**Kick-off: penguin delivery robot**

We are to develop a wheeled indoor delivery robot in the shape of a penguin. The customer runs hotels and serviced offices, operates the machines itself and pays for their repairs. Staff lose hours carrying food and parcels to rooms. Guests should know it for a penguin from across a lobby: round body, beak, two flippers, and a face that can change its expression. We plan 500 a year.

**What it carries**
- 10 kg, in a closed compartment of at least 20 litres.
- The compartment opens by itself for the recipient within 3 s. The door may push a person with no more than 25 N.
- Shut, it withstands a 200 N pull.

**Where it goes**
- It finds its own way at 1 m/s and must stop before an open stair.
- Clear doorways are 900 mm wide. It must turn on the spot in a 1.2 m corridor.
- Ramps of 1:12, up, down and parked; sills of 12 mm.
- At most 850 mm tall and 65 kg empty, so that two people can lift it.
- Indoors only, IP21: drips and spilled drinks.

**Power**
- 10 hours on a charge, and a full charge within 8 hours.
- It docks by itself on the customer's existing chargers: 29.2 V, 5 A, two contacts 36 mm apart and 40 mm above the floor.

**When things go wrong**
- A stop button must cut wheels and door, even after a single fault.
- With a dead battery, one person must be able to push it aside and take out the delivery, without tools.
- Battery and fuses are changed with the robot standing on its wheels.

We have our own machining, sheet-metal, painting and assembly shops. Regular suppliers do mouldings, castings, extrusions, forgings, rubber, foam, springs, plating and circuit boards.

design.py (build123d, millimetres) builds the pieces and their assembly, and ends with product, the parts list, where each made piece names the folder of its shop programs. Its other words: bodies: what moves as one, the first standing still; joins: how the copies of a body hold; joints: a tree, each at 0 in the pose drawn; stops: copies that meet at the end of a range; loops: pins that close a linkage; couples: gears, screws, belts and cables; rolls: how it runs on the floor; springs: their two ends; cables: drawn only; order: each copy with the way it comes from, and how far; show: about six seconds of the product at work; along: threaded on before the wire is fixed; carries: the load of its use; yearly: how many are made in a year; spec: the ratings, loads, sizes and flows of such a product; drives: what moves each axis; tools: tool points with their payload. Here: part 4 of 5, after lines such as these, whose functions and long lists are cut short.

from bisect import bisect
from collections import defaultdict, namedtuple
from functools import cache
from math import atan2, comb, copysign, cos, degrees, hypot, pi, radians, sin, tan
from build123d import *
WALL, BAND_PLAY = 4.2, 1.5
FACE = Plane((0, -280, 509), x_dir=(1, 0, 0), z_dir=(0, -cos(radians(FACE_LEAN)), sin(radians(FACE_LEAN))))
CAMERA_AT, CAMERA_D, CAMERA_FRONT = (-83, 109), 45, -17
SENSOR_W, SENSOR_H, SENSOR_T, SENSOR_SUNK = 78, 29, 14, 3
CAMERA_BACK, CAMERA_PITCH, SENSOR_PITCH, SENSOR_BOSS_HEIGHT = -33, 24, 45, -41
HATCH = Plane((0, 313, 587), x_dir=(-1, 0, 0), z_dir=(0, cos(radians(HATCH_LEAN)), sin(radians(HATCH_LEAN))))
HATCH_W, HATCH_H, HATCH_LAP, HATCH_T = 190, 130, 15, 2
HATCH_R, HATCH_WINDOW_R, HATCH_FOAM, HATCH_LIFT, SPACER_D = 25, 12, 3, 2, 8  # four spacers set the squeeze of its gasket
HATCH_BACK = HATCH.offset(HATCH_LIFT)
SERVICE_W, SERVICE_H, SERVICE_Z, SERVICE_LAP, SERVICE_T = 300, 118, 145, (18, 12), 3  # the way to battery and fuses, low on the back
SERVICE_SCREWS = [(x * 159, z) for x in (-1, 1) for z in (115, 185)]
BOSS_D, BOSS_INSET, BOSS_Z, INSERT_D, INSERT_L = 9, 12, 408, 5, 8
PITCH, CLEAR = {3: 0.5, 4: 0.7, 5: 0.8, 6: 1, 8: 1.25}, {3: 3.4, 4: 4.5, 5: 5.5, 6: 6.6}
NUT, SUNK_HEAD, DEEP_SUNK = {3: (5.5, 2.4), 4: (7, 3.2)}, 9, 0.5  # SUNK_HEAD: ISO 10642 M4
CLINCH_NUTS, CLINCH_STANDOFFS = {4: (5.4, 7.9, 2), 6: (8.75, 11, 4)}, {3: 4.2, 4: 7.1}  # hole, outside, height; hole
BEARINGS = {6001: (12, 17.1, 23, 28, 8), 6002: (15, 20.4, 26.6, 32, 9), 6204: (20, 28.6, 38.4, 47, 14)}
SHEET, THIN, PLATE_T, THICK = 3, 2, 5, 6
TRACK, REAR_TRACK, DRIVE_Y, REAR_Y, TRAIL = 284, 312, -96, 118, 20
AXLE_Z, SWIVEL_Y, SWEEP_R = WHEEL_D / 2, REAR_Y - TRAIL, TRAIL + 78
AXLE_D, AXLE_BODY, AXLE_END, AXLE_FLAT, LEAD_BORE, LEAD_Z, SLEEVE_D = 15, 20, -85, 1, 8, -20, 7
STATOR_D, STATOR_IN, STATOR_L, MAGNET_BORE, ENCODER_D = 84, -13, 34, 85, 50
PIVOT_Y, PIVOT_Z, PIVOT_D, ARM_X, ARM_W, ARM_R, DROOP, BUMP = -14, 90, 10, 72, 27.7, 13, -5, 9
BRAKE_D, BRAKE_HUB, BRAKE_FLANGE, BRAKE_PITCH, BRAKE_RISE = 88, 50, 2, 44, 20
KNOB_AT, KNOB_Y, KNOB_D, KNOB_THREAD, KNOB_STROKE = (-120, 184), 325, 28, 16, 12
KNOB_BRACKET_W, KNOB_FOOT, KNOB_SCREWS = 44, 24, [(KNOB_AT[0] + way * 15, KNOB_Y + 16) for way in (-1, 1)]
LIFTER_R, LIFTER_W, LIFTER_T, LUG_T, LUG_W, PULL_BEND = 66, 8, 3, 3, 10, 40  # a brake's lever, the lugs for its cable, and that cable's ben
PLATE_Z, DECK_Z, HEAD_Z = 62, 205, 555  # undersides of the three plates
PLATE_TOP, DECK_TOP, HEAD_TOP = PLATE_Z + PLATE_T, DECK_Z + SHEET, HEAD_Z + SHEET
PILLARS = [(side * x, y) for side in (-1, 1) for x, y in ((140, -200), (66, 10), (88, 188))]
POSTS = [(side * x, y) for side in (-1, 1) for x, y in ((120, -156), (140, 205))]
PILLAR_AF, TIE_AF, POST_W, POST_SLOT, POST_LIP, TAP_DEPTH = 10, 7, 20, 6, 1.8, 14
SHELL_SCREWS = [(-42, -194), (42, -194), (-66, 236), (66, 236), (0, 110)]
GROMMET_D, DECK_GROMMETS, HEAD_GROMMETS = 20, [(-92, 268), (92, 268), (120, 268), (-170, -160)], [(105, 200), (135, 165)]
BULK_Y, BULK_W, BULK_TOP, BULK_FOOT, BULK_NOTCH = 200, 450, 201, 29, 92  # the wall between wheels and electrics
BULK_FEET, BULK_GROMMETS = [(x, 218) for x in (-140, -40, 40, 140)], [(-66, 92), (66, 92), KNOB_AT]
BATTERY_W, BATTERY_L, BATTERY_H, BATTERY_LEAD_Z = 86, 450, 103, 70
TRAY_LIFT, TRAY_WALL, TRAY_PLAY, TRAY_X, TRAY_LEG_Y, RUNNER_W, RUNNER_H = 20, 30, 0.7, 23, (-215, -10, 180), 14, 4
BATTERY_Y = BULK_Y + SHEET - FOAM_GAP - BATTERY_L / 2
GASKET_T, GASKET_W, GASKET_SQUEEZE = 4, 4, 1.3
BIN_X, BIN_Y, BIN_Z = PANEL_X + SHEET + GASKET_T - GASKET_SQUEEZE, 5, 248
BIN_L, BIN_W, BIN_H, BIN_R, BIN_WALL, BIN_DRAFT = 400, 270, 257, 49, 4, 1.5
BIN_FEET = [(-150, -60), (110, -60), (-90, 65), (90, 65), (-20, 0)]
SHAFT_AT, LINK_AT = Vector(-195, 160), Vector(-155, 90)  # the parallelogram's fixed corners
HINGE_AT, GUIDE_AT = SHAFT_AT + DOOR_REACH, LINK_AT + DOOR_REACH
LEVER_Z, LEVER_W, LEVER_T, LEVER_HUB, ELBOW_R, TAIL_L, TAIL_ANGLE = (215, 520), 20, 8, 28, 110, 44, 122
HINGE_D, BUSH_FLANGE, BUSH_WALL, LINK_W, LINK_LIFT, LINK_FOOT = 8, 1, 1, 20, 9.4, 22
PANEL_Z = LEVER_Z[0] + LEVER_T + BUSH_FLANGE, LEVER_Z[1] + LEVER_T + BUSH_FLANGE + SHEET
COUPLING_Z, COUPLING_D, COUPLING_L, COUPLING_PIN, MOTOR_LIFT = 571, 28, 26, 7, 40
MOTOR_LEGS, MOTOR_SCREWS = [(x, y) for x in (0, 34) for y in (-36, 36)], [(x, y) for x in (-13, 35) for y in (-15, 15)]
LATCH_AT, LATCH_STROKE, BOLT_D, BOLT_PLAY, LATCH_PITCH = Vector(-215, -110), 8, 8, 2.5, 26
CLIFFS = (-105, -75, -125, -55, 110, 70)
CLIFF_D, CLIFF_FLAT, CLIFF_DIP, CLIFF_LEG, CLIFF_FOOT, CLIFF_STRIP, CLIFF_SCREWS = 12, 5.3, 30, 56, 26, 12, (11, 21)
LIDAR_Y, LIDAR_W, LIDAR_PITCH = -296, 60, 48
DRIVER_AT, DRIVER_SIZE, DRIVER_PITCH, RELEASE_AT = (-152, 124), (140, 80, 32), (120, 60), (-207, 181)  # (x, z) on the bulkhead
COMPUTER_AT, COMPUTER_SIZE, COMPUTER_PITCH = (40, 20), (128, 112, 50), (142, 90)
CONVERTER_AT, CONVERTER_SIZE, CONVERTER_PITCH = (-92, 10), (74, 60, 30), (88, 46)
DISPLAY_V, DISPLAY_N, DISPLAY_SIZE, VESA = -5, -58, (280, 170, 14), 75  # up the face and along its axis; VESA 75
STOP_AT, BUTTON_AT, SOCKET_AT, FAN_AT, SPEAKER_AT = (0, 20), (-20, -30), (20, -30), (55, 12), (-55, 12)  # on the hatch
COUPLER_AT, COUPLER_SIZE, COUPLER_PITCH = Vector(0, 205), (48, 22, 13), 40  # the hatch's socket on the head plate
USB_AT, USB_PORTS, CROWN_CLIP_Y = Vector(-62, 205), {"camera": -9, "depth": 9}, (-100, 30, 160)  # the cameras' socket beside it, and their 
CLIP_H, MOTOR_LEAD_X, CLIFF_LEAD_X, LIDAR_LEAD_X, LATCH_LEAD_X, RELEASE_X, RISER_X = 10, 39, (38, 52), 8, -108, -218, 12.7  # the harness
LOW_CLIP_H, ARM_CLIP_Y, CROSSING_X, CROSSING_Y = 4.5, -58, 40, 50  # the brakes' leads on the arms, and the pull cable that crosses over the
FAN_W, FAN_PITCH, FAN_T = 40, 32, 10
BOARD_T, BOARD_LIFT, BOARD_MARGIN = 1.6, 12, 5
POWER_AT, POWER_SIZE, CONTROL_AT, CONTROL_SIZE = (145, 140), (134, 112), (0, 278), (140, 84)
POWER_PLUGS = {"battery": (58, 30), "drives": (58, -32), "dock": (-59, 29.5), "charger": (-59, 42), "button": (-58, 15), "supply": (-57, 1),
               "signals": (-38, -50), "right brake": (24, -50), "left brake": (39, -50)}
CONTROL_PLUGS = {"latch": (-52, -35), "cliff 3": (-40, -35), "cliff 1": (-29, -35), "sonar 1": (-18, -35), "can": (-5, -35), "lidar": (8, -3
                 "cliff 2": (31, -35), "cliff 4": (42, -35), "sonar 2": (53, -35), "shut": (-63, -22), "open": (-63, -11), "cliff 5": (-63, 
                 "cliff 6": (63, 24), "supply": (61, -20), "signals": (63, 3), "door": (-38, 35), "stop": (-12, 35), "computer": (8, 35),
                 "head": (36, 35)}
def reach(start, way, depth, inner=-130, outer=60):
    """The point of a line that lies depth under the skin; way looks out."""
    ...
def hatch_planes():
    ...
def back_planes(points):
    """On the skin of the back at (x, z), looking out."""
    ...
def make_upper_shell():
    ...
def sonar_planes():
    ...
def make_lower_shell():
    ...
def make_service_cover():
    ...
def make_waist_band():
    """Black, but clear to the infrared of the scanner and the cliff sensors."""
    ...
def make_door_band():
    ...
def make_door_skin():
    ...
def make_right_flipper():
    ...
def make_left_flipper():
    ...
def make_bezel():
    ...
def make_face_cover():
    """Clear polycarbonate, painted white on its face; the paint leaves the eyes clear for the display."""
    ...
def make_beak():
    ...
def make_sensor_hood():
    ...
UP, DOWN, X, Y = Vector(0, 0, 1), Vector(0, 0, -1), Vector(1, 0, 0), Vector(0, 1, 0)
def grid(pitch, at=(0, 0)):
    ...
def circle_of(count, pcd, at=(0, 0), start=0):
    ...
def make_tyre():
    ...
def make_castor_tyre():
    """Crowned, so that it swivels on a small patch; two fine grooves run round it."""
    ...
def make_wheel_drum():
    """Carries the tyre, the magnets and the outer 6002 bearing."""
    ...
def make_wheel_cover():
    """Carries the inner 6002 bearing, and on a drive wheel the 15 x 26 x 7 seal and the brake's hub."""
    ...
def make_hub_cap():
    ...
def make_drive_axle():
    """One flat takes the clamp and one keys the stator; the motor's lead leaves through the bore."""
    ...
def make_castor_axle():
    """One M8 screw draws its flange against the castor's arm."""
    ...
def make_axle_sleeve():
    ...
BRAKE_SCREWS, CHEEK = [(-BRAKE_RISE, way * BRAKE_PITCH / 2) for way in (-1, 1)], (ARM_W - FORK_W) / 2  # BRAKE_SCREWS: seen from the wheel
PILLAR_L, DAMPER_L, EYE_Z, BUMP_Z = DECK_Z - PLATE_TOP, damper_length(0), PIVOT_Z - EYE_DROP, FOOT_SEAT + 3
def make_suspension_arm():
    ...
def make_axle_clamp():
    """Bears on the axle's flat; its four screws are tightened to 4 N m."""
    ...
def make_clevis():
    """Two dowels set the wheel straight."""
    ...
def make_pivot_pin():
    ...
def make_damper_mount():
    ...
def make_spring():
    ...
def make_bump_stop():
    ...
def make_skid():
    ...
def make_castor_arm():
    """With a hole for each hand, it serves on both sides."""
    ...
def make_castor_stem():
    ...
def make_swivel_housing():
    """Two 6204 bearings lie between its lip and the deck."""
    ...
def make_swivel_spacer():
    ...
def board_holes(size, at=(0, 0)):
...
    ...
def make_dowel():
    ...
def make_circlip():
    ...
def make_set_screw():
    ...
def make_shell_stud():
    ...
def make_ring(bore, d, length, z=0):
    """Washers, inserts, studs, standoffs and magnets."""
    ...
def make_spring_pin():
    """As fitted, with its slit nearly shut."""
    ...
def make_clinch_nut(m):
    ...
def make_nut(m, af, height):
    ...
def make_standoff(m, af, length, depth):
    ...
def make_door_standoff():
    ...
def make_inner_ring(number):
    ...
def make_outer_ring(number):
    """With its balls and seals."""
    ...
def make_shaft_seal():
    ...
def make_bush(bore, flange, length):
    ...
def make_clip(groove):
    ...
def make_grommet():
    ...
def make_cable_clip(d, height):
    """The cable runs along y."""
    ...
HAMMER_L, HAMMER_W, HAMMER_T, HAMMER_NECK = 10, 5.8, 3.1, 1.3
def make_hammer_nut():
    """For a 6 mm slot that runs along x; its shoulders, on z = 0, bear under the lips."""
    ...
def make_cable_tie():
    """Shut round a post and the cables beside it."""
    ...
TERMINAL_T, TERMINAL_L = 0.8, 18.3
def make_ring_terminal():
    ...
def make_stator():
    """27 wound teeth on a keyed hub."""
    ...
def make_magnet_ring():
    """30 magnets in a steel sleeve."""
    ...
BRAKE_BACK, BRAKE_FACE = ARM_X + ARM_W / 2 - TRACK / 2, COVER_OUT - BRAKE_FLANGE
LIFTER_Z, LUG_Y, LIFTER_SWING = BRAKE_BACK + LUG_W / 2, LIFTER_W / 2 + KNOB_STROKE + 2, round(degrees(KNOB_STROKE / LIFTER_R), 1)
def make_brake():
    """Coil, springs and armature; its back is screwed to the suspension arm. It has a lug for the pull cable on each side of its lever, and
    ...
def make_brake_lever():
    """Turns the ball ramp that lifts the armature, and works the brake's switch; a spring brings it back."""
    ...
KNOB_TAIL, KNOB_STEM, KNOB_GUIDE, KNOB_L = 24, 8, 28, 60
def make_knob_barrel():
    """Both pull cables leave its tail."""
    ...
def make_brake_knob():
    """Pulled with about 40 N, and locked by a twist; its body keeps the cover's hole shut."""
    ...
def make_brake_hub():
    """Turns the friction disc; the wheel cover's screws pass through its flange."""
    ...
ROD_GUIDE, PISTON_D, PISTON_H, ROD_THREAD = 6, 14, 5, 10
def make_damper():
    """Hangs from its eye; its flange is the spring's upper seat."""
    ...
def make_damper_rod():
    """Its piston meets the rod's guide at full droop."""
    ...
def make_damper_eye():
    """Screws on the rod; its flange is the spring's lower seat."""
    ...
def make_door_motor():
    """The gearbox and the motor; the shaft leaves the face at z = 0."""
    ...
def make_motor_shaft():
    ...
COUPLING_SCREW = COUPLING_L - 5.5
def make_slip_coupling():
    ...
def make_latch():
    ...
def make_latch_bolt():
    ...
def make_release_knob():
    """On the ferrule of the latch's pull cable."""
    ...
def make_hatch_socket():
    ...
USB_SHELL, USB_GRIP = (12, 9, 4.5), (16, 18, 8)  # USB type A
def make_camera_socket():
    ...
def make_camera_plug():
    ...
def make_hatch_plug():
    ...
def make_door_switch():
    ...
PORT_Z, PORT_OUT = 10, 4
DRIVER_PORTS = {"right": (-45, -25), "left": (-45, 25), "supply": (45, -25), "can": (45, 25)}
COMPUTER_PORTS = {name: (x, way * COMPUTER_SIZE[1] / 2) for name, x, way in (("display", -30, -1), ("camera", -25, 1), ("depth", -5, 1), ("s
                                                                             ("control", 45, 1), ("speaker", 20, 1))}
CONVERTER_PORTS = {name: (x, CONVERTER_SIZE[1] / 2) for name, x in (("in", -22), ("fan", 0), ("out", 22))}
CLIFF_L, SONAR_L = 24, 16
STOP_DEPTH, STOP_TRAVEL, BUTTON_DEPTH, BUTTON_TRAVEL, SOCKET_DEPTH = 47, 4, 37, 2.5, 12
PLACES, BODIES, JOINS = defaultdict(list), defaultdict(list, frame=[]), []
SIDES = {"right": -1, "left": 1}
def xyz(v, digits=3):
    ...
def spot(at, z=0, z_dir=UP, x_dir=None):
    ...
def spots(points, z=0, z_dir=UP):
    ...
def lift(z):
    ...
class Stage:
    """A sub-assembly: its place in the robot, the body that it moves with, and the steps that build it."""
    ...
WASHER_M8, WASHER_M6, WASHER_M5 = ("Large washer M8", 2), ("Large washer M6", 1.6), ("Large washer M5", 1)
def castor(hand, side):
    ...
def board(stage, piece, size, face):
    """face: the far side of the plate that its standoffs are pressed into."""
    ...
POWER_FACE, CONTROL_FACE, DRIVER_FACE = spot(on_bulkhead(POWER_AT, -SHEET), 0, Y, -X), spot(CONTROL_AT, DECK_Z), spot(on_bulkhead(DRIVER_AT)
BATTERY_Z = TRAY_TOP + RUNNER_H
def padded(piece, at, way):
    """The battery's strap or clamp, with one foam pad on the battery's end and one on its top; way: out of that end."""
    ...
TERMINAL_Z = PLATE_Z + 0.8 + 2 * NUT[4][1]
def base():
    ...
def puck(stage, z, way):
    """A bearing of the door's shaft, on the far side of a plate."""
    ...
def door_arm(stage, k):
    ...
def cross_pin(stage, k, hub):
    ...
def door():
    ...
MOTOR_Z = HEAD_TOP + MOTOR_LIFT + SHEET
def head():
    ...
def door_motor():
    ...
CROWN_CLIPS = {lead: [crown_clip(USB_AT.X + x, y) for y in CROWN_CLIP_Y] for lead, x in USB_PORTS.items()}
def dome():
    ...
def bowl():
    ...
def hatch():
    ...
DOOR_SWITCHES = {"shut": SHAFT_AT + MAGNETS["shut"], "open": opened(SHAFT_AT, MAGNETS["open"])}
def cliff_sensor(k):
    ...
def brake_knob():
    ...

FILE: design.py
def robot():
    stage = Stage("robot")
    deck = stage.put("Deck", lift(DECK_Z))
    stage.put("Board standoff", spots(board_holes(CONTROL_SIZE, CONTROL_AT), DECK_Z), DOWN, press=deck)
    stage.put("Grommet", spots(DECK_GROMMETS, DECK_Z))
    stage.put("Post", spots(POSTS, DECK_TOP))
    stage.screws("M5x16", spots(POSTS, DECK_Z, DOWN))
    stage.put("Hammer nut", [spot(at - Y * POST_LIP, 0, Y, UP) for at in ROOF_SCREWS], UP, 200)
    stage.put("Bin standoff", spots(BIN_FEET, DECK_TOP))
    stage.screws("M4x12", spots(BIN_FEET, DECK_Z, DOWN), "Washer M4", 0.8)
    stage.put("Lidar", spot((0, LIDAR_Y), DECK_TOP))
    stage.screws("M3x8", spots(LIDAR_SCREWS, DECK_Z, DOWN))
    for k in range(len(CLIFFS)):
        stage.take(cliff_sensor(k))
    stage.screws("M3x6", spots(CLIFF_FEET, DECK_TOP + THIN))
    post = stage.put("Stop post", spots([BUFFER_AT, SHUT_STOP_AT], DECK_TOP))
    stage.screws("M6x12", spots([BUFFER_AT, SHUT_STOP_AT], DECK_Z, DOWN))
    stage.put("Door buffer", spot(BUFFER_AT, DECK_TOP), glue=post)
    lanes = [LIDAR_LEAD_X, LATCH_LEAD_X, *(side * x for side in (-1, 1) for x in CLIFF_LEAD_X)]
    stage.put("Cable clip", [spot((x, y), DECK_TOP, UP, X) for x in lanes for y in (-90, 125)], glue=deck)
    stage.put("Cable clip", spot((RELEASE_X, 0), DECK_Z, DOWN, X), glue=deck)
    stage.put("Low cable clip", [spot((side * CROSSING_X, CROSSING_Y), DECK_Z, DOWN, Y) for side in (-1, 1)], glue=deck)
    stage.put("Door switch", spots(DOOR_SWITCHES.values(), DECK_TOP), glue=deck)
    stage.step([stage.copy("Latch", spot(LATCH_AT, DECK_Z)), stage.copy("Latch bolt", spot(LATCH_AT, DECK_Z), "latch bolt")], DOWN, 40)
    stage.screws("M4x8", spots(LATCH_SCREWS, DECK_TOP))
    puck(stage, DECK_Z, DOWN)
    for hand, side in SIDES.items():
        stage.take(castor(hand, side), DOWN)
    stage.put("Pillar", spots(PILLARS, PLATE_TOP), DOWN)
    stage.screws("M6x10", spots(SWIVEL_SCREWS, DECK_TOP))
    stage.screws("M6x12", spots(PILLARS, DECK_TOP))
    board(stage, "Control board", CONTROL_SIZE, CONTROL_FACE)

    spindle, tub = Stage("door shaft", body="door arms"), Stage("bin")
    spindle.put("Door shaft", spot(SHAFT_AT, SHAFT_FOOT))
    door_arm(spindle, 0)
    spindle.put("Lower spacer", spot(SHAFT_AT, DECK_Z), DOWN)
    stage.take(spindle)
    stage.put(WASHER_M6[0], spot(SHAFT_AT, DECK_Z - PUCK_DEPTH, DOWN), body="door arms")
    stage.put("Screw M6x10", spot(SHAFT_AT, DECK_Z - PUCK_DEPTH - WASHER_M6[1], DOWN), body="door arms")
    tub.put("Bin gasket", BIN_MOUTH.offset(-GASKET_T).location, -X, glue=tub.put("Bin"))
    door_arm(stage, 1)
    stage.put("Upper spacer", spot(SHAFT_AT, LEVER_Z[1] + LEVER_T), travel=70, body="door arms")
    stage.take(tub, -X, 480)
    stage.put("Bin screw", spots(BIN_FEET, BIN_Z + BIN_WALL), travel=25)
    stage.take(door(), path=[UP * 8, Vector(-220, 120, 0)])
    stage.put("Clip 6", [spot(HINGE_AT, z + LEVER_T + JOURNAL_L, UP, Y) for z in LEVER_Z], -Y, 30, "door arms")
    stage.take(head(), UP, 170)
    stage.screws("M5x16", spots(POSTS, HEAD_TOP))
    for z in (360, 450):
        stage.tie(spot(POSTS[-1], z, UP, X), f"Post-{len(POSTS)}")
    stage.put("Drip roof", way=Y)
    stage.screws("M4x6", spots([at + Y * THIN for at in ROOF_SCREWS], 0, Y))
    stage.put("Clip 6", spot(GUIDE_AT, PANEL_Z[1] + LINK_LIFT + JOURNAL_L, UP, Y), -Y, 30, "door")
    stage.put("Top spacer", spot(SHAFT_AT, HEAD_TOP + PUCK_DEPTH), body="door arms")
    cross_pin(stage, 2, stage.put("Slip coupling", spot(SHAFT_AT, COUPLING_Z), body="door arms"))
    stage.take(door_motor())
    stage.screws("M4x8", spots(MOTOR_STANDOFFS, MOTOR_Z))
    stage.put("Set screw", spot(SHAFT_AT + X * 13, COUPLING_Z + COUPLING_SCREW, X), travel=20, body="door arms")

    stage.take(base(), DOWN, 220)
    stage.screws("M6x12", spots(PILLARS, PLATE_Z, DOWN))
    stage.screws("M5x8", spots(MOUNT_SCREWS, DECK_TOP))
    stage.take(dome(), UP, 500)
    stage.screws("M4x8", spots(TIES, DECK_Z, DOWN))
    stage.take(bowl(), DOWN, 270)
    stage.screws("M5x10", spots(SHELL_SCREWS, PLATE_Z - WALL, DOWN), *WASHER_M5)
    stage.take(brake_knob(), path=[DOWN * 20, Y * 100])
    stage.screws("M4x6", spots(KNOB_SCREWS, DECK_Z - SHEET, DOWN))
    stage.put("Battery", spot((0, BATTERY_Y), BATTERY_Z), Y, 650)
    stage.take(padded("Battery clamp", Location(), 1), Y, 220)
    stage.screws("M6x10", spots([on_bulkhead(at, THIN) for at in GATE_SCREWS], 0, Y))
    stage.put("Service cover", way=Y, travel=80)
    for plane in back_planes(SERVICE_SCREWS):
        stage.screws("M4x8", [spot(reach(plane.origin, plane.z_dir, -SERVICE_T, 0, 2 * SERVICE_T), 0, plane.z_dir)])
    stage.put("Camera plug", spots([USB_AT + (x, COUPLER_SIZE[1] / 2) for x in USB_PORTS.values()], HEAD_TOP + COUPLER_SIZE[2] / 2), Y, 150)
    stage.put("Hatch plug", spot(COUPLER_AT, HEAD_TOP), Y, 150)
    stage.take(hatch(), HATCH.z_dir, 80)
    stage.screws("M4x8", [plane.offset(HATCH_LIFT + HATCH_T).location for plane in hatch_planes()])
    return stage


ORDER = robot().steps


# ================================================================ harness
def cable(d, *points, finish="black rubber", bodies=(), bend=3.5):
    """Straight runs between the points, and bends of so many diameters; bodies: what carries the first points."""
    points, through = [Vector(p) for p in points], []
    runs = [b - a for a, b in zip(points, points[1:])]
    needs = [0, *(bend * d * tan(radians(a.get_angle(b) / 2)) for a, b in zip(runs, runs[1:])), 0]
    for k, run in enumerate(runs):
        way, share = run.normalized(), min(1, (run.length - 0.5) / (needs[k] + needs[k + 1] + 1e-9))
        for at, end in ((points[k] + way * (needs[k] * share), k), (points[k + 1] - way * (needs[k + 1] * share), k + 1)):
            through.append([bodies[end] if end < len(bodies) else "frame", xyz(at, 1), xyz(way)])
    return {"d": d, "finish": finish, "through": through}


def pair(d, gap, *points):
    """Two single cores side by side; gap: from the red one to the black one."""
    return [cable(d, *(Vector(at) + gap * (way / 2) for at in points), finish=f"{colour} rubber") for way, colour in ((-1, "red"), (1, "black"))]


def level_at(point, z):
    return Vector(point.X, point.Y, z)


def plug_on(face, at, height, y):
    """From behind, forward to a socket on the bulkhead's board or driver."""
    end = (face * Pos(*at, height)).position
    return Vector(end.X, y, end.Z), end


def power_plug(name, y=262):
    return plug_on(POWER_FACE, POWER_PLUGS[name], BOARD_LIFT + BOARD_T, y)


def driver_plug(name, y=285):
    return plug_on(DRIVER_FACE, DRIVER_PORTS[name], DRIVER_SIZE[2] + PORT_OUT, y)


def control_plug(name, z=250):
    at = Vector(CONTROL_AT) + CONTROL_PLUGS[name]
    return level_at(at, z), level_at(at, DECK_Z + BOARD_LIFT + BOARD_T)


def grommet(k, lane, low=180, high=250):
    """Up through one of the deck's grommets."""
    at = circle_of(5, 8.6, DECK_GROMMETS[k])[lane]
    return level_at(at, low), level_at(at, high)


def riser(k, lane, top):
    """Down through one of the head plate's grommets, and along one side of the post."""
    at, post = circle_of(3, 7, HEAD_GROMMETS[k])[lane], Vector(POSTS[-1]) + Vector((-RISER_X, RISER_X)[k], 6 * lane - 6)
    foot = level_at(post, 320 - 20 * lane)
    return level_at(at, top), level_at(at, 540), Vector(post.X, at.Y, 508), level_at(post, 470), foot, foot + Y * 36


def coupler(lane, way, out=25):
    """From the hatch's plug backward, or from its socket forward."""
    at = COUPLER_AT + Vector(5.5 * lane - 11, way * COUPLER_SIZE[1] / 2 + 14 * (way > 0), HEAD_TOP + COUPLER_SIZE[2] / 2)
    return at, at + Y * (way * out)


def service_loop(d, at, depth, lane, x, finish="black rubber"):
    """From a unit on the hatch to the hatch's plug, with slack to lay the hatch aside."""
    start, turn = behind(HATCH_BACK, at, depth, 22)
    end, back = coupler(lane, 1, 36)
    low = 440 - 8 * lane
    return cable(d, start, turn, (x, turn.Y, 510), (x, turn.Y, low), level_at(back, low), back, end, finish=finish)


def port(unit, ports, name, out=30):
    """From a socket of a unit on the head plate outward."""
    x, y = ports[name]
    at, way = Vector(unit) + Vector(x, y, HEAD_TOP + PORT_Z), Y * copysign(1, y)
    return at + way * PORT_OUT, at + way * (PORT_OUT + out)


def behind(plane, at, depth, out=25):
    return plane.from_local_coords((*at, -depth)), plane.from_local_coords((*at, -depth - out))


def through_clips(planes, height=LOW_CLIP_H):
    return [plane.from_local_coords((0, way * 16, height)) for plane in planes for way in (-1, 1)]


def camera_leads(name, *start):
    """Under the dome to the socket behind the hatch, where it is unplugged before the dome is lifted; and from there to the computer."""
    x, (_, length, height) = USB_AT.X + USB_PORTS[name], COUPLER_SIZE
    rear, front = (Vector(x, USB_AT.Y + y, HEAD_TOP + height / 2) for y in (length / 2 + USB_GRIP[1], -length / 2))
    end, out = port(COMPUTER_AT, COMPUTER_PORTS, name, 22)
    over = out.Y + 26 + USB_PORTS[name] * 0.7
    return [cable(3.5, *start, *through_clips(CROWN_CLIPS[name]), (x, rear.Y + 16, 690), rear + Y * 16, rear),
            cable(3.5, front, front - Y * 16, (x, over + 12, 584), (out.X - 14, over, 584), out, end)]


def pull_cable(hand, side):
    """The wire runs from a brake's lever to the knob, and its sheath from the brake's rear lug to the knob's barrel."""
    lever, (x, z) = Vector(side * (TRACK / 2 + LIFTER_Z), DRIVE_Y, AXLE_Z + LIFTER_R), KNOB_AT
    x, top = x + side * 2.5, DECK_Z - LOW_CLIP_H
    if side < 0:
        way = [(-100, 20, z), (-108, 100, z)]
    else:
        way = [(lever.X + 10, CROSSING_Y, top - 4), (CROSSING_X + 12, CROSSING_Y, top), (-CROSSING_X - 12, CROSSING_Y, top), (-100, CROSSING_Y + 4, top - 10)]
    points = [lever + Y * 55, *way, (x, BULK_Y - 30, z), (x, KNOB_Y - KNOB_TAIL, z)]
    bodies = [f"{hand} arm", *["frame"] * (len(way) + 1)]
    return [cable(1.5, lever + Y * (LIFTER_W / 2), *points, finish="steel", bodies=[f"{hand} wheel brake lever", *bodies, "brake knob"], bend=PULL_BEND / 1.5),
            cable(4, lever + Y * (LUG_Y + LUG_T), *points, bodies=[f"{hand} arm", *bodies], bend=PULL_BEND / 4)]

def harness():
    battery = Vector(0, BATTERY_Y + BATTERY_L / 2 + 6, BATTERY_Z + BATTERY_LEAD_Z)
    computer, converter = (lambda name, out=30: port(COMPUTER_AT, COMPUTER_PORTS, name, out)), (lambda name, out=40: port(CONVERTER_AT, CONVERTER_PORTS, name, out))
    shut, ajar = (level_at(at + X * 11.5, DECK_TOP + 2) for at in DOOR_SWITCHES.values())
    on_deck, below_deck, on_plate, latch, release = DECK_TOP + CLIP_H, DECK_Z - CLIP_H, PLATE_TOP + CLIP_H, LATCH_AT + UP * 180, on_bulkhead(RELEASE_AT, -12)
    depth = 5 - SENSOR_W / 2, -6
    cables = [
        *pair(3.6, DOWN * 7.2, battery, battery + Y * 50, *power_plug("battery", 255)),
        cable(7, *power_plug("drives")[::-1], (30, 250, 82), (-140, 250, 82), *driver_plug("supply"), finish="red rubber"),
        cable(5, *power_plug("supply")[::-1], *grommet(1, 0, 150, 270), *control_plug("supply", 270), finish="red rubber"),
        cable(5, *power_plug("signals", 275)[::-1], *grommet(1, 2, 125, 290), *control_plug("signals", 290), finish="grey rubber"),
        cable(3, *driver_plug("can", 270)[::-1], *grommet(0, 2, 175, 275), *control_plug("can", 275), finish="grey rubber"),
        cable(3, latch - Y * 18, latch - Y * 50, *grommet(3, 0, 180, 232), (LATCH_LEAD_X - 12, -128, on_deck), (LATCH_LEAD_X, -112, on_deck), (LATCH_LEAD_X, 150, on_deck),
              (-70, 205, 250), *control_plug("latch")),
        cable(4, latch + Y * 18, latch + Y * 45, (RELEASE_X, -25, below_deck), (RELEASE_X, 25, below_deck), (RELEASE_X, 75, release.Z), release - Y * 50, release),
        cable(2.5, shut, shut + X * 35, (-120, 30, on_deck), (-120, 150, on_deck), (-85, 225, 245), *control_plug("shut", 245)),
        cable(2.5, ajar, ajar + X * 20, (-112, 200, on_deck), (-90, 240, 252), *control_plug("open", 252)),
        cable(4, (LIDAR_LEAD_X, LIDAR_Y + LIDAR_W / 2, on_deck), (LIDAR_LEAD_X, 160, on_deck), (LIDAR_LEAD_X, 205, 255), *control_plug("lidar", 255), finish="grey rubber"),
        cable(5, SHAFT_AT + Vector(102, 0, MOTOR_Z + 16.5), SHAFT_AT + Vector(150, 0, MOTOR_Z + 16.5), *riser(0, 1, MOTOR_Z + 16.5), *control_plug("door", 300)),
        cable(4, *converter("in"), (-60, 120, 598), (55, 190, 598), *riser(0, 2, 598), *control_plug("head", 280), finish="red rubber"),
        cable(4, *computer("control", 60), (92, 165, 595), *riser(0, 0, 595), *control_plug("computer", 320), finish="grey rubber"),
        cable(4, *converter("out", 76), *computer("supply", 40)[::-1], finish="red rubber"),
        cable(5, *computer("display"), (100, -120, 578), (108, -184, 578), (108, -184, 520), *behind(FACE, (108, 10), -DISPLAY_N, 30)[::-1]),
        *camera_leads("camera", *behind(CAMERA_SEAT, (0, 0), 0, 25), (CAMERA_AT[0], -150, 620)),
        *camera_leads("depth", *behind(SENSOR_SEAT, depth, 0, 85)),
        cable(2.5, *coupler(0, -1, 40), *converter("fan", 110)[::-1]),
        cable(2.5, *coupler(1, -1, 52), *computer("speaker", 62)[::-1]),
        cable(4, *coupler(2, -1, 40), (70, 150, 566), *riser(1, 0, 580), *control_plug("stop", 340), finish="yellow rubber"),
        cable(4, *coupler(3, -1, 30), (70, 163, 566), *riser(1, 2, 572), *grommet(2, 0, 154, 265)[::-1], *power_plug("button"), finish="red rubber"),
        cable(4, *coupler(4, -1, 20), (70, 178, 566), *riser(1, 1, 600), *grommet(2, 2, 182, 255)[::-1], *power_plug("charger", 250), finish="red rubber"),
        service_loop(2.5, FAN_AT, FAN_T, 0, -60), service_loop(2.5, SPEAKER_AT, 5.5, 1, 65), service_loop(4, STOP_AT, STOP_DEPTH - HATCH_T, 2, -45, "yellow rubber"),
        service_loop(4, BUTTON_AT, BUTTON_DEPTH - HATCH_T, 3, 45, "red rubber"), service_loop(4, SOCKET_AT, SOCKET_DEPTH, 4, -30, "red rubber"),
    ]
    for k, place in enumerate(CLIFF_PLACES):
        tail, out = (place.from_local_coords(CLIFF_SEAT.from_local_coords((0, 0, z))) for z in (CLIFF_L, CLIFF_L + 22))
        x = copysign(CLIFF_LEAD_X[k // 2 % 2], tail.X)
        along_deck = [(x, -190, on_deck), (x, 160, on_deck), (x, 205, 255)] if tail.Y < 0 else []
        cables.append(cable(3, tail, out, *along_deck, *control_plug(f"cliff {k + 1}", 255 if along_deck else out.Z)))
    for k, (hand, side) in enumerate(SIDES.items()):
        arm, inside = f"{hand} arm", Plane(spot((side * TRACK / 2, DRIVE_Y), AXLE_Z, X * side, DOWN)).from_local_coords
        motor_hole, brake_hole = (on_bulkhead(at) + X * (side * gap) for at, gap in zip(BULK_GROMMETS, (3.5, 2.5)))
        lane = side * MOTOR_LEAD_X
        lug, coil = CONTACTS[k] + Vector(0, -TERMINAL_L, TERMINAL_Z + 2), inside((10 - BRAKE_D / 2, 0, BRAKE_BACK))
        cables += [
            # The motor's lead turns back at the axle's mouth, and swings in the waists of plate and tray; its first clip stands behind the arm's pivot.
            cable(6, inside((0, 0, LEAD_Z - 10)), (lane + side * 19, DRIVE_Y, AXLE_Z), (lane, DRIVE_Y, AXLE_Z - 1), (lane, PIVOT_Y + 10, on_plate), (lane, 125 + 10 * k, on_plate),
                  (-58 + 4 * k, 150 + 12 * k, on_plate), motor_hole - Y * 20, motor_hole + Y * (82 + 12 * k), *driver_plug(hand, 285 + 12 * k), bodies=[arm] * 3, bend=3),
            cable(3, *map(inside, ((0, -1.1, LEAD_Z - 10), (0, -1.1, LEAD_Z), (14, -1.1, LEAD_Z), (14, -1.1, STATOR_IN))), finish="yellow rubber", bodies=[arm] * 4),
            cable(2, *map(inside, ((0, 1.5, LEAD_Z - 10), (0, 1.5, LEAD_Z), (17.5, 1.5, LEAD_Z), (17.5, 1.5, STATOR_IN - 2.5))), finish="grey rubber", bodies=[arm] * 4),
            cable(4, coil, (side * ARM_X, DRIVE_Y, coil.Z), *through_clips([Plane((side * ARM_X, ARM_CLIP_Y, PIVOT_Z + ARM_R))]), (side * 53, PIVOT_Y, coil.Z),
                  (side * 53, 30, coil.Z), (side * 53, 30, 69.5), (side * 7, 30, 69.5), (side * 7, 135 - 8 * k, 69.5), (54 + 6 * k, 162 - 8 * k, 69.5),
                  brake_hole - Y * 18, brake_hole + Y * (40 - 5 * k), *power_plug(f"{hand} brake", 243 - 5 * k), finish="yellow rubber", bodies=[arm] * 4, bend=3),
            *pull_cable(hand, side),
            cable(3, lug, lug - Y * (14 - 5 * k), (120, lug.Y - 14 + 5 * k, 76), (165, 268 + 5 * k, 110), *(at - X * (side * 2.5) for at in power_plug("dock", 272 + 5 * k)),
                  finish=("black rubber", "red rubber")[k]),
            cable(3, *behind(sonar_planes()[k], (0, 0), SONAR_L), *grommet(k, 1, 180, 258), *control_plug(f"sonar {k + 1}", 258)),
        ]
    return cables


# ================================================================ pieces
def made(name, material, finish, **more):
    return {name: {"folder": name.lower().replace(" ", "_"), "material": material, "finish": finish, **more}}


def bought(name, sold_as, material=None, finish=None, grams=None, *threads, **more):
    own = {"material": material, "finish": finish, "grams": grams, "threads": list(threads)}
    return {name: {"bought": sold_as, **{key: value for key, value in own.items() if value}, **more}}


def thread(d, start, end, male=False, pitch=None):
    return {"male": male, "d": d, "pitch": pitch or PITCH[d], "from": xyz(start), "to": xyz(end)}


def tapped(d, points, depth):
    return [thread(d, at, Vector(at) + UP * depth) for at in points]


def both_ends(d, length, depth):
    return thread(d, UP * 0, UP * depth), thread(d, UP * length, UP * (length - depth))


BLUE, BLUE_FOAM, BLACK, ZINC_STEEL, GREY = "#6b9df5 paint", "#6b9df5 plastic", "black plastic", "zinc steel", "dark grey paint"
ALU, SHEET_ALU, MILD, FREE = "aluminium 6061-T6", "aluminium 5052-H32", "mild steel S235", "free-cutting steel 11SMnPb30"
EXTRUDED, STAINLESS, C45, S355 = "aluminium 6063-T6", "stainless steel 303", "steel C45", "structural steel S355"
HUB_MOTOR = "frameless outrunner motor 96 x 34, 30 poles, 24 V 150 W, 4 N m, Hall sensors"
GEAR_MOTOR = "worm gear motor 24 V 10 rpm, 3.5 N m, 58 x 40, shaft 8 mm, with Hall encoder"
SOLENOID = "solenoid bolt 24 V 8 W, bolt 8 mm, stroke 8, spring return, with bolt position switch and release lever"
BRAKE = "spring-applied brake 24 V 20 W, 4 N m, 88 x 24, with flanged hub, hand release lever and release switch"
CAMERA_LINK = "panel socket with two USB 3 ports, type A, and the two leads that plug into it"
KNOB = "twist-lock pull knob with M16 barrel, stroke 12, and two Bowden cables 4 mm"
DAMPER, RELEASE = "oil damper with spring seats, 84 to 120 between 6 mm eyes, 0.25 N s/mm", "pull cable with knob and M8 ferrule, 320 long"
COUPLER = "latching panel socket with plug, 12 ways, 9 A, keyed"
STOP_BUTTON, POWER_BUTTON = "round-bodied emergency stop 22 mm, twist release, 2 NC, 3 A, IP65", "latching push switch 19 mm, stainless, 5 A, IP65"
SOCKET, CLIFF = "charging socket GX16, 3 pins, 7 A", "infrared time-of-flight sensor M12, 5 V, 8 x 8 zones in 45 degrees, 2 m, one-wire serial, with nut"
PIECES = [
    made("Upper shell", "ABS", BLUE), made("Lower shell", "ABS", BLUE), made("Door skin", "ABS", BLUE), made("Hatch", SHEET_ALU, BLUE),
    made("Service cover", "ABS", BLUE), made("Right flipper", "foam", BLUE_FOAM), made("Left flipper", "foam", BLUE_FOAM), made("Flipper anchor", ALU, "aluminium"),
    made("Hatch gasket", "foam", "black foam"), made("Fan cowl", "ABS", BLUE), made("Drip roof", SHEET_ALU, "aluminium"),
    made("Waist band", "acrylic", BLACK), made("Door band", "acrylic", BLACK), made("Bezel", "PC-ABS", BLACK),
    made("Face cover", "PC", "white paint"),
    made("Beak", "ABS", "#f5a033 plastic"), made("Sensor hood", "ABS", BLACK), made("Camera ring", ALU, "black paint"),
    made("Tyre", "rubber NR", "black rubber"), made("Wheel drum", ALU, "aluminium"), made("Wheel cover", ALU, "black paint"), made("Hub cap", "ABS", BLACK),
    made("Castor tyre", "rubber NR", "black rubber"), made("Drive axle", C45, "steel"), made("Castor axle", C45, "steel"), made("Axle sleeve", FREE, ZINC_STEEL),
    made("Suspension arm", ALU, "aluminium"), made("Axle clamp", C45, ZINC_STEEL), made("Clevis", EXTRUDED, "aluminium"), made("Pivot pin", STAINLESS, "stainless steel"),
    made("Damper mount", EXTRUDED, "aluminium"), made("Spring", "spring steel", "steel"), made("Bump stop", "rubber NR", "black rubber"), made("Skid", "acetal (POM)", BLACK),
    made("Castor arm", S355, "black paint"), made("Castor stem", C45, ZINC_STEEL), made("Swivel housing", ALU, "aluminium"), made("Swivel spacer", FREE, ZINC_STEEL),
    made("Bottom plate", S355, GREY), made("Deck", S355, GREY), made("Pillar", FREE, ZINC_STEEL), made("Shell tie", FREE, ZINC_STEEL), made("Post", EXTRUDED, "aluminium"),
    made("Head plate", SHEET_ALU, "aluminium"), made("Battery tray", MILD, GREY), made("Battery strap", MILD, GREY),
    made("Battery clamp", MILD, GREY), made("Strap pad", "foam", "black foam"), made("Bulkhead", SHEET_ALU, "aluminium"),
    made("Battery runner", "acetal (POM)", BLACK), made("Knob bracket", SHEET_ALU, "aluminium"), made("Cliff boot", "rubber NR", "black rubber"),
    made("Cliff bracket", SHEET_ALU, "aluminium"), made("Camera bracket", SHEET_ALU, "aluminium"), made("Depth bracket", SHEET_ALU, "aluminium"),
    made("Bin", "ABS", "light grey plastic"), made("Bin gasket", "foam", "black foam"),
    made("Bearing puck", ALU, "aluminium"), made("Door shaft", STAINLESS, "stainless steel"), made("Lower spacer", FREE, ZINC_STEEL), made("Upper spacer", FREE, ZINC_STEEL),
    made("Door arm", ALU, "aluminium"), made("Hinge pin", STAINLESS, "stainless steel"), made("Link pin", STAINLESS, "stainless steel"),
    made("Guide link", MILD, ZINC_STEEL), made("Door panel", SHEET_ALU, "aluminium"), made("Striker", MILD, ZINC_STEEL), made("Motor plate", SHEET_ALU, "aluminium"),
    made("Top spacer", FREE, ZINC_STEEL), made("Stop post", FREE, ZINC_STEEL), made("Door buffer", "rubber NR", "black rubber"),
    made("Dock block", "acetal (POM)", BLACK), made("Dock contact", "brass C260", "nickel"),
    made("Power board", "FR4", "green plastic"), made("Control board", "FR4", "green plastic"),
    *(bought(name, "ISO7380 " + name.split()[1]) for name in PLACES if name.startswith("Screw") and name != "Screw M6x25"),
    *(bought(f"Bearing {number} {ring} ring", f"BEARING {number}") for number in BEARINGS for ring in ("inner", "outer")),
    bought("Screw M6x25", "ISO4762 M6x25"), bought("Set screw", "ISO4026 M4x10"), bought("Shell stud", "ISO4026 M4x16"), bought("Contact stud", "STUD M4x35"),
    bought("Nut M3", "ISO4032 M3"), bought("Nut M4", "ISO4032 M4"), bought("Washer M4", "ISO7089 M4"), bought("Clinch nut", "CLINCH M6"),
    bought("Clinch nut M4", "CLINCH M4"), bought("Tray standoff", "STANDOFF M4x20"), bought("Bin screw", "ISO10642 M4x12"), bought("Dowel", "ISO2338 4x12"),
    bought("Shoulder screw", "socket shoulder screw ISO 7379, shoulder 6 f9 x 20, M5", "alloy steel", "blackened steel", 8, thread(5, UP * -22.4, UP * -29.5, True)),
    bought("Circlip", "external circlip DIN 471, 15 x 1", "spring steel", "blackened steel", 0.7, flexible=True),
    bought("Insert M4x8", "INSERT M4x8"), bought("Insert M4x4", "INSERT M4x4"), bought("Board standoff", "STANDOFF M3x12"), bought("Magnet", "MAGNET 6x3"),
    bought("Clip 6", "DIN6799 6"), bought("Clip 8", "DIN6799 8"), bought("Runner screw", "ISO10642 M4x12"),
    bought("Hammer nut", "hammer nut for profile 20, slot 6, M4, steel", "mild steel", ZINC_STEEL, 1.2, thread(4, UP * HAMMER_NECK, UP * -HAMMER_T)),
    bought("Hatch spacer", "round spacer M4 x 2, bore 4.3, outside 8, aluminium", "aluminium", "aluminium", 0.2),
    bought("Low cable clip", "self-adhesive cable clip for 4 mm, nylon", "PA6", "white plastic", 0.6),
    bought("Cross pin", "slotted spring pin ISO8752 4 x 28", "spring steel", "blackened steel", 1.7),
    bought("Ring terminal", "insulated ring lug for an M4 stud, 2.5 mm2", "copper, tinned", "tin", 0.8),
    bought("Cable clip", "self-adhesive cable clip for 6 mm, nylon", "PA6", "white plastic", 0.8),
    bought("Cable tie", "cable tie 3.6 x 150, nylon, 180 N", "PA6", BLACK, 0.5, flexible=True),
    bought("Large washer M6", "large or penny washer ISO7093 M6, 18 x 1.6, zinc steel", ZINC_STEEL, ZINC_STEEL, 2.8),
    bought("Large washer M5", "large or penny washer ISO7093 M5, 15 x 1, zinc steel", ZINC_STEEL, ZINC_STEEL, 1.2),
    bought("Large washer M8", "large or penny washer ISO7093 M8, 24 x 2, zinc steel", ZINC_STEEL, ZINC_STEEL, 6.2),
    bought("Bin standoff", "brass hexagon spacer M4 x 40, tapped at both ends", "brass", "brass", 12.8, *both_ends(4, BIN_Z - DECK_TOP, 10)),
    bought("Motor standoff", "brass hexagon spacer M4 x 40, tapped at both ends", "brass", "brass", 12.8, *both_ends(4, MOTOR_LIFT, 10)),
    bought("Door standoff", "brass hexagon spacer M4 x 30, with an 8 mm stud", "brass", "brass", 10.8, thread(4, UP * 0, UP * -8, True), thread(4, UP * 30, UP * 20)),
    bought("Pivot bush", "flanged plain bush 10 x 12 x 10, flange 18, plastic", "filled pa6 with solid lubricant", "dark grey plastic", 0.7),
    bought("Hinge bush", "flanged plain bush 8 x 10 x 4, flange 15, plastic", "filled pa6 with solid lubricant", "dark grey plastic", 0.3),
    bought("Shaft seal", "rotary shaft seal 15 x 26 x 7, type A, nbr", "rubber NBR", "black rubber", 5.5),
    bought("Grommet", "push-in grommet for a 20 mm hole in 3 mm sheet", "rubber", "black rubber", 1.9, flexible=True),
    bought("Lead sleeve", "rubber cable sleeve 5.6 x 4 for a 7 mm hole", "rubber", "black rubber", 0.1),
    bought("Stator", HUB_MOTOR, "electrical steel and copper", "copper", 1300),
    bought("Magnet ring", HUB_MOTOR, "steel and neodymium", "nickel", 410),
    bought("Brake", BRAKE, "steel and copper", "black paint", 740, *tapped(4, [Vector(*at, BRAKE_BACK) for at in BRAKE_SCREWS], 9)),
    bought("Brake hub", BRAKE, "steel", "blackened steel", 160), bought("Brake lever", BRAKE, "steel", ZINC_STEEL, 7),
    bought("Knob barrel", KNOB, "brass", "nickel", 55, thread(KNOB_THREAD, UP * 0, UP * -14, True, 1)), bought("Brake knob", KNOB, "PA6 on a steel stem", "yellow plastic", 32),
    bought("Knob barrel nut", KNOB, "brass", "nickel", 5, thread(KNOB_THREAD, UP * 0, UP * 4, False, 1)),
    bought("Camera socket", CAMERA_LINK, "PA6", BLACK, 16, *tapped(3, COUPLER_SCREWS, 7)), bought("Camera plug", CAMERA_LINK, "PA6", BLACK, 5),
    bought("Damper", DAMPER, "aluminium", "black anodised aluminium", 35), bought("Damper rod", DAMPER, "steel", "chrome", 18, thread(6, UP * BUMP_Z, UP * (BUMP_Z - ROD_THREAD), True)),
    bought("Damper eye", DAMPER, "aluminium", "black anodised aluminium", 10, thread(6, UP * BUMP_Z, UP * (BUMP_Z - ROD_THREAD - 1))),
    bought("Release knob", RELEASE, "PA6", "red plastic", 8, thread(8, UP * 0, UP * -12, True, 1)), bought("Release knob nut", RELEASE, "brass", "nickel", 2.5, thread(8, UP * 0, UP * 4, False, 1)),
    bought("Hatch socket", COUPLER, "PA6", "white plastic", 12, *tapped(3, COUPLER_SCREWS, 7)), bought("Hatch plug", COUPLER, "PA6", "white plastic", 8),
    bought("Encoder ring", "magnetic encoder ring 50 x 40 on a carrier, 64 poles", "bonded ferrite", BLACK, 20),
    bought("Encoder reader", "magnetic ring encoder reader 5 V, 4096 counts", "FR4", "green plastic", 6),
    bought("Door motor", GEAR_MOTOR, "zinc alloy and steel", ZINC_STEEL, 400, *tapped(4, MOTOR_SCREWS, -6)), bought("Door motor shaft", GEAR_MOTOR, "steel", "steel", 10),
    bought("Slip coupling", "friction slip coupling 28 x 26, bores 8 and 12, set to 3 N m", "steel", "blackened steel", 100,
           thread(4, Vector(COUPLING_D / 2, 0, COUPLING_SCREW), Vector(4, 0, COUPLING_SCREW))),
    bought("Latch", SOLENOID, "steel and copper", ZINC_STEEL, 140, *tapped(4, [at - LATCH_AT for at in LATCH_SCREWS], -8)), bought("Latch bolt", SOLENOID, "stainless steel", "stainless steel", 16),
    bought("Door switch", "Hall switch 23 x 14 x 4, self-adhesive, 5 V, for either pole, open collector", "ABS", BLACK, 3),
    bought("Battery", "LiFePO4 battery pack 25.6 V 30 Ah with protection board, thermistor, 30 A fuse and handle", "cells in an ABS case", "#27406b plastic", 7000),
    bought("Wheel driver", "dual servo driver for hub motors 24 V, 2 x 15 A, CAN, with torque-off input", "aluminium", "black anodised aluminium", 420, *tapped(4, grid(DRIVER_PITCH), 8)),
    bought("Computer", "fanless computer 12 V 35 W with Wi-Fi, cellular modem and inertial sensor", "aluminium", "dark grey paint", 900),
    bought("Converter", "DC-DC converter 24 V to 12 V, 72 W", "aluminium", "aluminium", 220),
    bought("Display", "display 11.6 inch 1920 x 1080, USB-C, 8 W, VESA 75", "glass and steel", BLACK, 650, *tapped(4, grid((VESA, VESA)), 7)),
    bought("Lidar", "laser scanner 5 V 2 W, 25 m, enclosed, serial", "PC-ABS", BLACK, 170, *tapped(3, grid((LIDAR_PITCH,) * 2), 6)),
    bought("Camera", "USB camera 5 V 1 W, wide-angle lens 28 mm", "glass and aluminium", BLACK, 45, *tapped(3, [at + UP * CAMERA_BACK for at in CAMERA_SCREWS], 6)),
    bought("Depth sensor", "USB depth camera 5 V 2.5 W, 78 x 29 x 14", "aluminium and glass", "dark grey plastic", 55, *tapped(3, [at - UP * SENSOR_T for at in SENSOR_SCREWS], 6)),
    bought("Cliff sensor", CLIFF, "PBT", BLACK, 8, thread(CLIFF_D, UP * 0, UP * CLIFF_L, True, 1)), bought("Cliff sensor nut", CLIFF, "brass", "nickel", 4, thread(CLIFF_D, UP * 0, UP * 4, False, 1)),
    bought("Sonar", "ultrasonic distance sensor 16 mm, 5 V, flush mounting, with plug", "ABS", BLACK, 8),
    bought("Stop switch", STOP_BUTTON, "PA6", "yellow plastic", 40, thread(22, UP * 0, UP * -16, True, 1.5)), bought("Stop head", STOP_BUTTON, "PA6", "red plastic", 14),
    bought("Stop switch nut", STOP_BUTTON, "PA6", BLACK, 2, thread(22, UP * 0, UP * 6, False, 1.5)),
    bought("Power switch", POWER_BUTTON, "stainless steel 304", "stainless steel", 22, thread(19, UP * 0, UP * -16, True, 1)),
    bought("Power button", POWER_BUTTON, "stainless steel 304", "stainless steel", 3.6), bought("Power switch nut", POWER_BUTTON, "brass", "nickel", 4.2, thread(19, UP * 0, UP * 3, False, 1)),
    bought("Charge socket", SOCKET, "zinc alloy", "nickel", 12, thread(16, UP * 0, UP * 11.5, True, 1)), bought("Charge socket nut", SOCKET, "brass", "nickel", 1.4, thread(16, UP * 0, UP * 2, False, 1)),
    bought("Fan", "fan 12 V 1 W, 40 x 40 x 10", "pbt, glass-filled", BLACK, 17), bought("Speaker", "flat loudspeaker 40 mm, 8 ohm 1 W, with waterproof cone", ZINC_STEEL, ZINC_STEEL, 11),
]

if __name__ == "__main__":
    assembly = Compound(children=[
        *[at * make_upper_shell() for at in PLACES["Upper shell"]],  # Upper shell
        *[at * make_lower_shell() for at in PLACES["Lower shell"]],  # Lower shell
        *[at * make_door_skin() for at in PLACES["Door skin"]],  # Door skin
        *[at * make_hatch() for at in PLACES["Hatch"]],  # Hatch
        *[at * make_hatch_gasket() for at in PLACES["Hatch gasket"]],  # Hatch gasket
        *[at * make_fan_cowl() for at in PLACES["Fan cowl"]],  # Fan cowl
        *[at * make_drip_roof() for at in PLACES["Drip roof"]],  # Drip roof
        *[at * make_service_cover() for at in PLACES["Service cover"]],  # Service cover
        *[at * make_right_flipper() for at in PLACES["Right flipper"]],  # Right flipper
        *[at * make_left_flipper() for at in PLACES["Left flipper"]],  # Left flipper
        *[at * make_flipper_anchor() for at in PLACES["Flipper anchor"]],  # Flipper anchor
        *[at * make_waist_band() for at in PLACES["Waist band"]],  # Waist band
        *[at * make_door_band() for at in PLACES["Door band"]],  # Door band
        *[at * make_bezel() for at in PLACES["Bezel"]],  # Bezel
        *[at * make_face_cover() for at in PLACES["Face cover"]],  # Face cover
        *[at * make_beak() for at in PLACES["Beak"]],  # Beak
        *[at * make_sensor_hood() for at in PLACES["Sensor hood"]],  # Sensor hood
        *[at * make_camera_ring() for at in PLACES["Camera ring"]],  # Camera ring
        *[at * make_tyre() for at in PLACES["Tyre"]],  # Tyre
        *[at * make_castor_tyre() for at in PLACES["Castor tyre"]],  # Castor tyre
        *[at * make_wheel_drum() for at in PLACES["Wheel drum"]],  # Wheel drum
        *[at * make_wheel_cover() for at in PLACES["Wheel cover"]],  # Wheel cover
        *[at * make_hub_cap() for at in PLACES["Hub cap"]],  # Hub cap
        *[at * make_drive_axle() for at in PLACES["Drive axle"]],  # Drive axle
        *[at * make_castor_axle() for at in PLACES["Castor axle"]],  # Castor axle
        *[at * make_axle_sleeve() for at in PLACES["Axle sleeve"]],  # Axle sleeve
        *[at * make_suspension_arm() for at in PLACES["Suspension arm"]],  # Suspension arm
        *[at * make_axle_clamp() for at in PLACES["Axle clamp"]],  # Axle clamp
        *[at * make_clevis() for at in PLACES["Clevis"]],  # Clevis
        *[at * make_pivot_pin() for at in PLACES["Pivot pin"]],  # Pivot pin
        *[at * make_damper_mount() for at in PLACES["Damper mount"]],  # Damper mount
        *[at * make_spring() for at in PLACES["Spring"]],  # Spring
        *[at * make_bump_stop() for at in PLACES["Bump stop"]],  # Bump stop
        *[at * make_skid() for at in PLACES["Skid"]],  # Skid
        *[at * make_castor_arm() for at in PLACES["Castor arm"]],  # Castor arm
        *[at * make_castor_stem() for at in PLACES["Castor stem"]],  # Castor stem
        *[at * make_swivel_housing() for at in PLACES["Swivel housing"]],  # Swivel housing
        *[at * make_swivel_spacer() for at in PLACES["Swivel spacer"]],  # Swivel spacer
        *[at * make_bottom_plate() for at in PLACES["Bottom plate"]],  # Bottom plate
        *[at * make_deck() for at in PLACES["Deck"]],  # Deck
        *[at * make_pillar() for at in PLACES["Pillar"]],  # Pillar
        *[at * make_shell_tie() for at in PLACES["Shell tie"]],  # Shell tie
        *[at * make_post() for at in PLACES["Post"]],  # Post
        *[at * make_head_plate() for at in PLACES["Head plate"]],  # Head plate
        *[at * make_battery_tray() for at in PLACES["Battery tray"]],  # Battery tray
        *[at * make_battery_strap() for at in PLACES["Battery strap"]],  # Battery strap
        *[at * make_battery_clamp() for at in PLACES["Battery clamp"]],  # Battery clamp
        *[at * make_strap_pad() for at in PLACES["Strap pad"]],  # Strap pad
        *[at * make_battery_runner() for at in PLACES["Battery runner"]],  # Battery runner
        *[at * make_knob_bracket() for at in PLACES["Knob bracket"]],  # Knob bracket
        *[at * make_bulkhead() for at in PLACES["Bulkhead"]],  # Bulkhead
        *[at * make_bin() for at in PLACES["Bin"]],  # Bin
        *[at * make_bin_gasket() for at in PLACES["Bin gasket"]],  # Bin gasket
        *[at * make_bearing_puck() for at in PLACES["Bearing puck"]],  # Bearing puck
        *[at * make_door_shaft() for at in PLACES["Door shaft"]],  # Door shaft
        *[at * make_lower_spacer() for at in PLACES["Lower spacer"]],  # Lower spacer
        *[at * make_upper_spacer() for at in PLACES["Upper spacer"]],  # Upper spacer
        *[at * make_door_arm() for at in PLACES["Door arm"]],  # Door arm
        *[at * make_hinge_pin() for at in PLACES["Hinge pin"]],  # Hinge pin
        *[at * make_link_pin() for at in PLACES["Link pin"]],  # Link pin
        *[at * make_guide_link() for at in PLACES["Guide link"]],  # Guide link
        *[at * make_door_panel() for at in PLACES["Door panel"]],  # Door panel
        *[at * make_striker() for at in PLACES["Striker"]],  # Striker
        *[at * make_motor_plate() for at in PLACES["Motor plate"]],  # Motor plate
        *[at * make_top_spacer() for at in PLACES["Top spacer"]],  # Top spacer
        *[at * make_stop_post() for at in PLACES["Stop post"]],  # Stop post
        *[at * make_door_buffer() for at in PLACES["Door buffer"]],  # Door buffer
        *[at * make_dock_block() for at in PLACES["Dock block"]],  # Dock block
        *[at * make_dock_contact() for at in PLACES["Dock contact"]],  # Dock contact
        *[at * make_cliff_boot() for at in PLACES["Cliff boot"]],  # Cliff boot
        *[at * make_cliff_bracket() for at in PLACES["Cliff bracket"]],  # Cliff bracket
        *[at * make_camera_bracket() for at in PLACES["Camera bracket"]],  # Camera bracket
        *[at * make_depth_bracket() for at in PLACES["Depth bracket"]],  # Depth bracket
        *[at * make_power_board() for at in PLACES["Power board"]],  # Power board
        *[at * make_control_board() for at in PLACES["Control board"]],  # Control board
        *[at * make_button_screw(5, 16) for at in PLACES["Screw M5x16"]],  # Screw M5x16
        *[at * make_button_screw(6, 12) for at in PLACES["Screw M6x12"]],  # Screw M6x12
        *[at * make_button_screw(3, 10) for at in PLACES["Screw M3x10"]],  # Screw M3x10
        *[at * make_button_screw(4, 8) for at in PLACES["Screw M4x8"]],  # Screw M4x8
        *[at * make_button_screw(4, 12) for at in PLACES["Screw M4x12"]],  # Screw M4x12
        *[at * make_button_screw(6, 10) for at in PLACES["Screw M6x10"]],  # Screw M6x10
        *[at * make_button_screw(3, 6) for at in PLACES["Screw M3x6"]],  # Screw M3x6
        *[at * make_button_screw(5, 12) for at in PLACES["Screw M5x12"]],  # Screw M5x12
        *[at * make_button_screw(4, 16) for at in PLACES["Screw M4x16"]],  # Screw M4x16
        *[at * make_button_screw(5, 10) for at in PLACES["Screw M5x10"]],  # Screw M5x10
        *[at * make_button_screw(3, 30) for at in PLACES["Screw M3x30"]],  # Screw M3x30
        *[at * make_button_screw(4, 6) for at in PLACES["Screw M4x6"]],  # Screw M4x6
        *[at * make_button_screw(3, 8) for at in PLACES["Screw M3x8"]],  # Screw M3x8
        *[at * make_button_screw(3, 12) for at in PLACES["Screw M3x12"]],  # Screw M3x12
        *[at * make_button_screw(4, 35) for at in PLACES["Screw M4x35"]],  # Screw M4x35
        *[at * make_button_screw(5, 8) for at in PLACES["Screw M5x8"]],  # Screw M5x8
        *[at * make_button_screw(6, 20) for at in PLACES["Screw M6x20"]],  # Screw M6x20
        *[at * make_button_screw(8, 12) for at in PLACES["Screw M8x12"]],  # Screw M8x12
        *[at * make_inner_ring(6001) for at in PLACES["Bearing 6001 inner ring"]],  # Bearing 6001 inner ring

        *[at * make_outer_ring(6001) for at in PLACES["Bearing 6001 outer ring"]],  # Bearing 6001 outer ring
        *[at * make_inner_ring(6002) for at in PLACES["Bearing 6002 inner ring"]],  # Bearing 6002 inner ring
        *[at * make_outer_ring(6002) for at in PLACES["Bearing 6002 outer ring"]],  # Bearing 6002 outer ring
        *[at * make_inner_ring(6204) for at in PLACES["Bearing 6204 inner ring"]],  # Bearing 6204 inner ring
        *[at * make_outer_ring(6204) for at in PLACES["Bearing 6204 outer ring"]],  # Bearing 6204 outer ring
        *[at * make_cap_screw() for at in PLACES["Screw M6x25"]],  # Screw M6x25
        *[at * make_sunk_screw() for at in PLACES["Bin screw"]],  # Bin screw
        *[at * make_shoulder_screw() for at in PLACES["Shoulder screw"]],  # Shoulder screw
        *[at * make_dowel() for at in PLACES["Dowel"]],  # Dowel
        *[at * make_circlip() for at in PLACES["Circlip"]],  # Circlip
        *[at * make_set_screw() for at in PLACES["Set screw"]],  # Set screw
        *[at * make_shell_stud() for at in PLACES["Shell stud"]],  # Shell stud
        *[at * make_ring(0, 4, 35) for at in PLACES["Contact stud"]],  # Contact stud
        *[at * make_nut(3, *NUT[3]) for at in PLACES["Nut M3"]],  # Nut M3
        *[at * make_nut(4, *NUT[4]) for at in PLACES["Nut M4"]],  # Nut M4
        *[at * make_ring(4.3, 9, 0.8) for at in PLACES["Washer M4"]],  # Washer M4
        *[at * make_clinch_nut(6) for at in PLACES["Clinch nut"]],  # Clinch nut
        *[at * make_clinch_nut(4) for at in PLACES["Clinch nut M4"]],  # Clinch nut M4
        *[at * make_ring(4, INSERT_D, INSERT_L, -INSERT_L) for at in PLACES["Insert M4x8"]],  # Insert M4x8
        *[at * make_ring(4, INSERT_D, 4, -4) for at in PLACES["Insert M4x4"]],  # Insert M4x4
        *[at * make_ring(3, CLINCH_STANDOFFS[3], BOARD_LIFT) for at in PLACES["Board standoff"]],  # Board standoff
        *[at * make_ring(4, CLINCH_STANDOFFS[4], TRAY_LIFT) for at in PLACES["Tray standoff"]],  # Tray standoff
        *[at * make_ring(0, 6, 3) for at in PLACES["Magnet"]],  # Magnet
        *[at * make_clip(6) for at in PLACES["Clip 6"]],  # Clip 6
        *[at * make_clip(8) for at in PLACES["Clip 8"]],  # Clip 8
        *[at * make_sunk_screw() for at in PLACES["Runner screw"]],  # Runner screw
        *[at * make_hammer_nut() for at in PLACES["Hammer nut"]],  # Hammer nut
        *[at * make_ring(4.3, SPACER_D, HATCH_LIFT) for at in PLACES["Hatch spacer"]],  # Hatch spacer
        *[at * make_spring_pin() for at in PLACES["Cross pin"]],  # Cross pin
        *[at * make_ring_terminal() for at in PLACES["Ring terminal"]],  # Ring terminal
        *[at * make_cable_clip(6, CLIP_H) for at in PLACES["Cable clip"]],  # Cable clip
        *[at * make_cable_clip(4, LOW_CLIP_H) for at in PLACES["Low cable clip"]],  # Low cable clip
        *[at * make_cable_tie() for at in PLACES["Cable tie"]],  # Cable tie
        *[at * make_ring(6.4, 18, WASHER_M6[1]) for at in PLACES["Large washer M6"]],  # Large washer M6
        *[at * make_ring(5.3, 15, WASHER_M5[1]) for at in PLACES["Large washer M5"]],  # Large washer M5
        *[at * make_ring(8.4, 24, WASHER_M8[1]) for at in PLACES["Large washer M8"]],  # Large washer M8
        *[at * make_standoff(4, 7, BIN_Z - DECK_TOP, 10) for at in PLACES["Bin standoff"]],  # Bin standoff
        *[at * make_standoff(4, 7, MOTOR_LIFT, 10) for at in PLACES["Motor standoff"]],  # Motor standoff
        *[at * make_door_standoff() for at in PLACES["Door standoff"]],  # Door standoff
        *[at * make_bush(PIVOT_D, 18, 10) for at in PLACES["Pivot bush"]],  # Pivot bush
        *[at * make_bush(HINGE_D, 15, BUSH_FLANGE + SHEET) for at in PLACES["Hinge bush"]],  # Hinge bush
        *[at * make_shaft_seal() for at in PLACES["Shaft seal"]],  # Shaft seal
        *[at * make_grommet() for at in PLACES["Grommet"]],  # Grommet
        *[at * make_ring(5.6, SLEEVE_D, 4, -4) for at in PLACES["Lead sleeve"]],  # Lead sleeve
        *[at * make_stator() for at in PLACES["Stator"]],  # Stator
        *[at * make_magnet_ring() for at in PLACES["Magnet ring"]],  # Magnet ring
        *[at * make_brake() for at in PLACES["Brake"]],  # Brake
        *[at * make_brake_hub() for at in PLACES["Brake hub"]],  # Brake hub
        *[at * make_brake_lever() for at in PLACES["Brake lever"]],  # Brake lever
        *[at * make_knob_barrel() for at in PLACES["Knob barrel"]],  # Knob barrel
        *[at * make_brake_knob() for at in PLACES["Brake knob"]],  # Brake knob
        *[at * make_nut(KNOB_THREAD, 19, 4) for at in PLACES["Knob barrel nut"]],  # Knob barrel nut
        *[at * make_damper() for at in PLACES["Damper"]],  # Damper
        *[at * make_damper_rod() for at in PLACES["Damper rod"]],  # Damper rod
        *[at * make_damper_eye() for at in PLACES["Damper eye"]],  # Damper eye
        *[at * make_ring(40, ENCODER_D, 8.5) for at in PLACES["Encoder ring"]],  # Encoder ring
        *[at * make_ring(32, ENCODER_D, 2.5) for at in PLACES["Encoder reader"]],  # Encoder reader
        *[at * make_door_motor() for at in PLACES["Door motor"]],  # Door motor
        *[at * make_motor_shaft() for at in PLACES["Door motor shaft"]],  # Door motor shaft
        *[at * make_slip_coupling() for at in PLACES["Slip coupling"]],  # Slip coupling
        *[at * make_latch() for at in PLACES["Latch"]],  # Latch
        *[at * make_latch_bolt() for at in PLACES["Latch bolt"]],  # Latch bolt
        *[at * make_release_knob() for at in PLACES["Release knob"]],  # Release knob
        *[at * make_nut(8, 12, 4) for at in PLACES["Release knob nut"]],  # Release knob nut
        *[at * make_hatch_socket() for at in PLACES["Hatch socket"]],  # Hatch socket
        *[at * make_hatch_plug() for at in PLACES["Hatch plug"]],  # Hatch plug
        *[at * make_camera_socket() for at in PLACES["Camera socket"]],  # Camera socket
        *[at * make_camera_plug() for at in PLACES["Camera plug"]],  # Camera plug
        *[at * make_door_switch() for at in PLACES["Door switch"]],  # Door switch
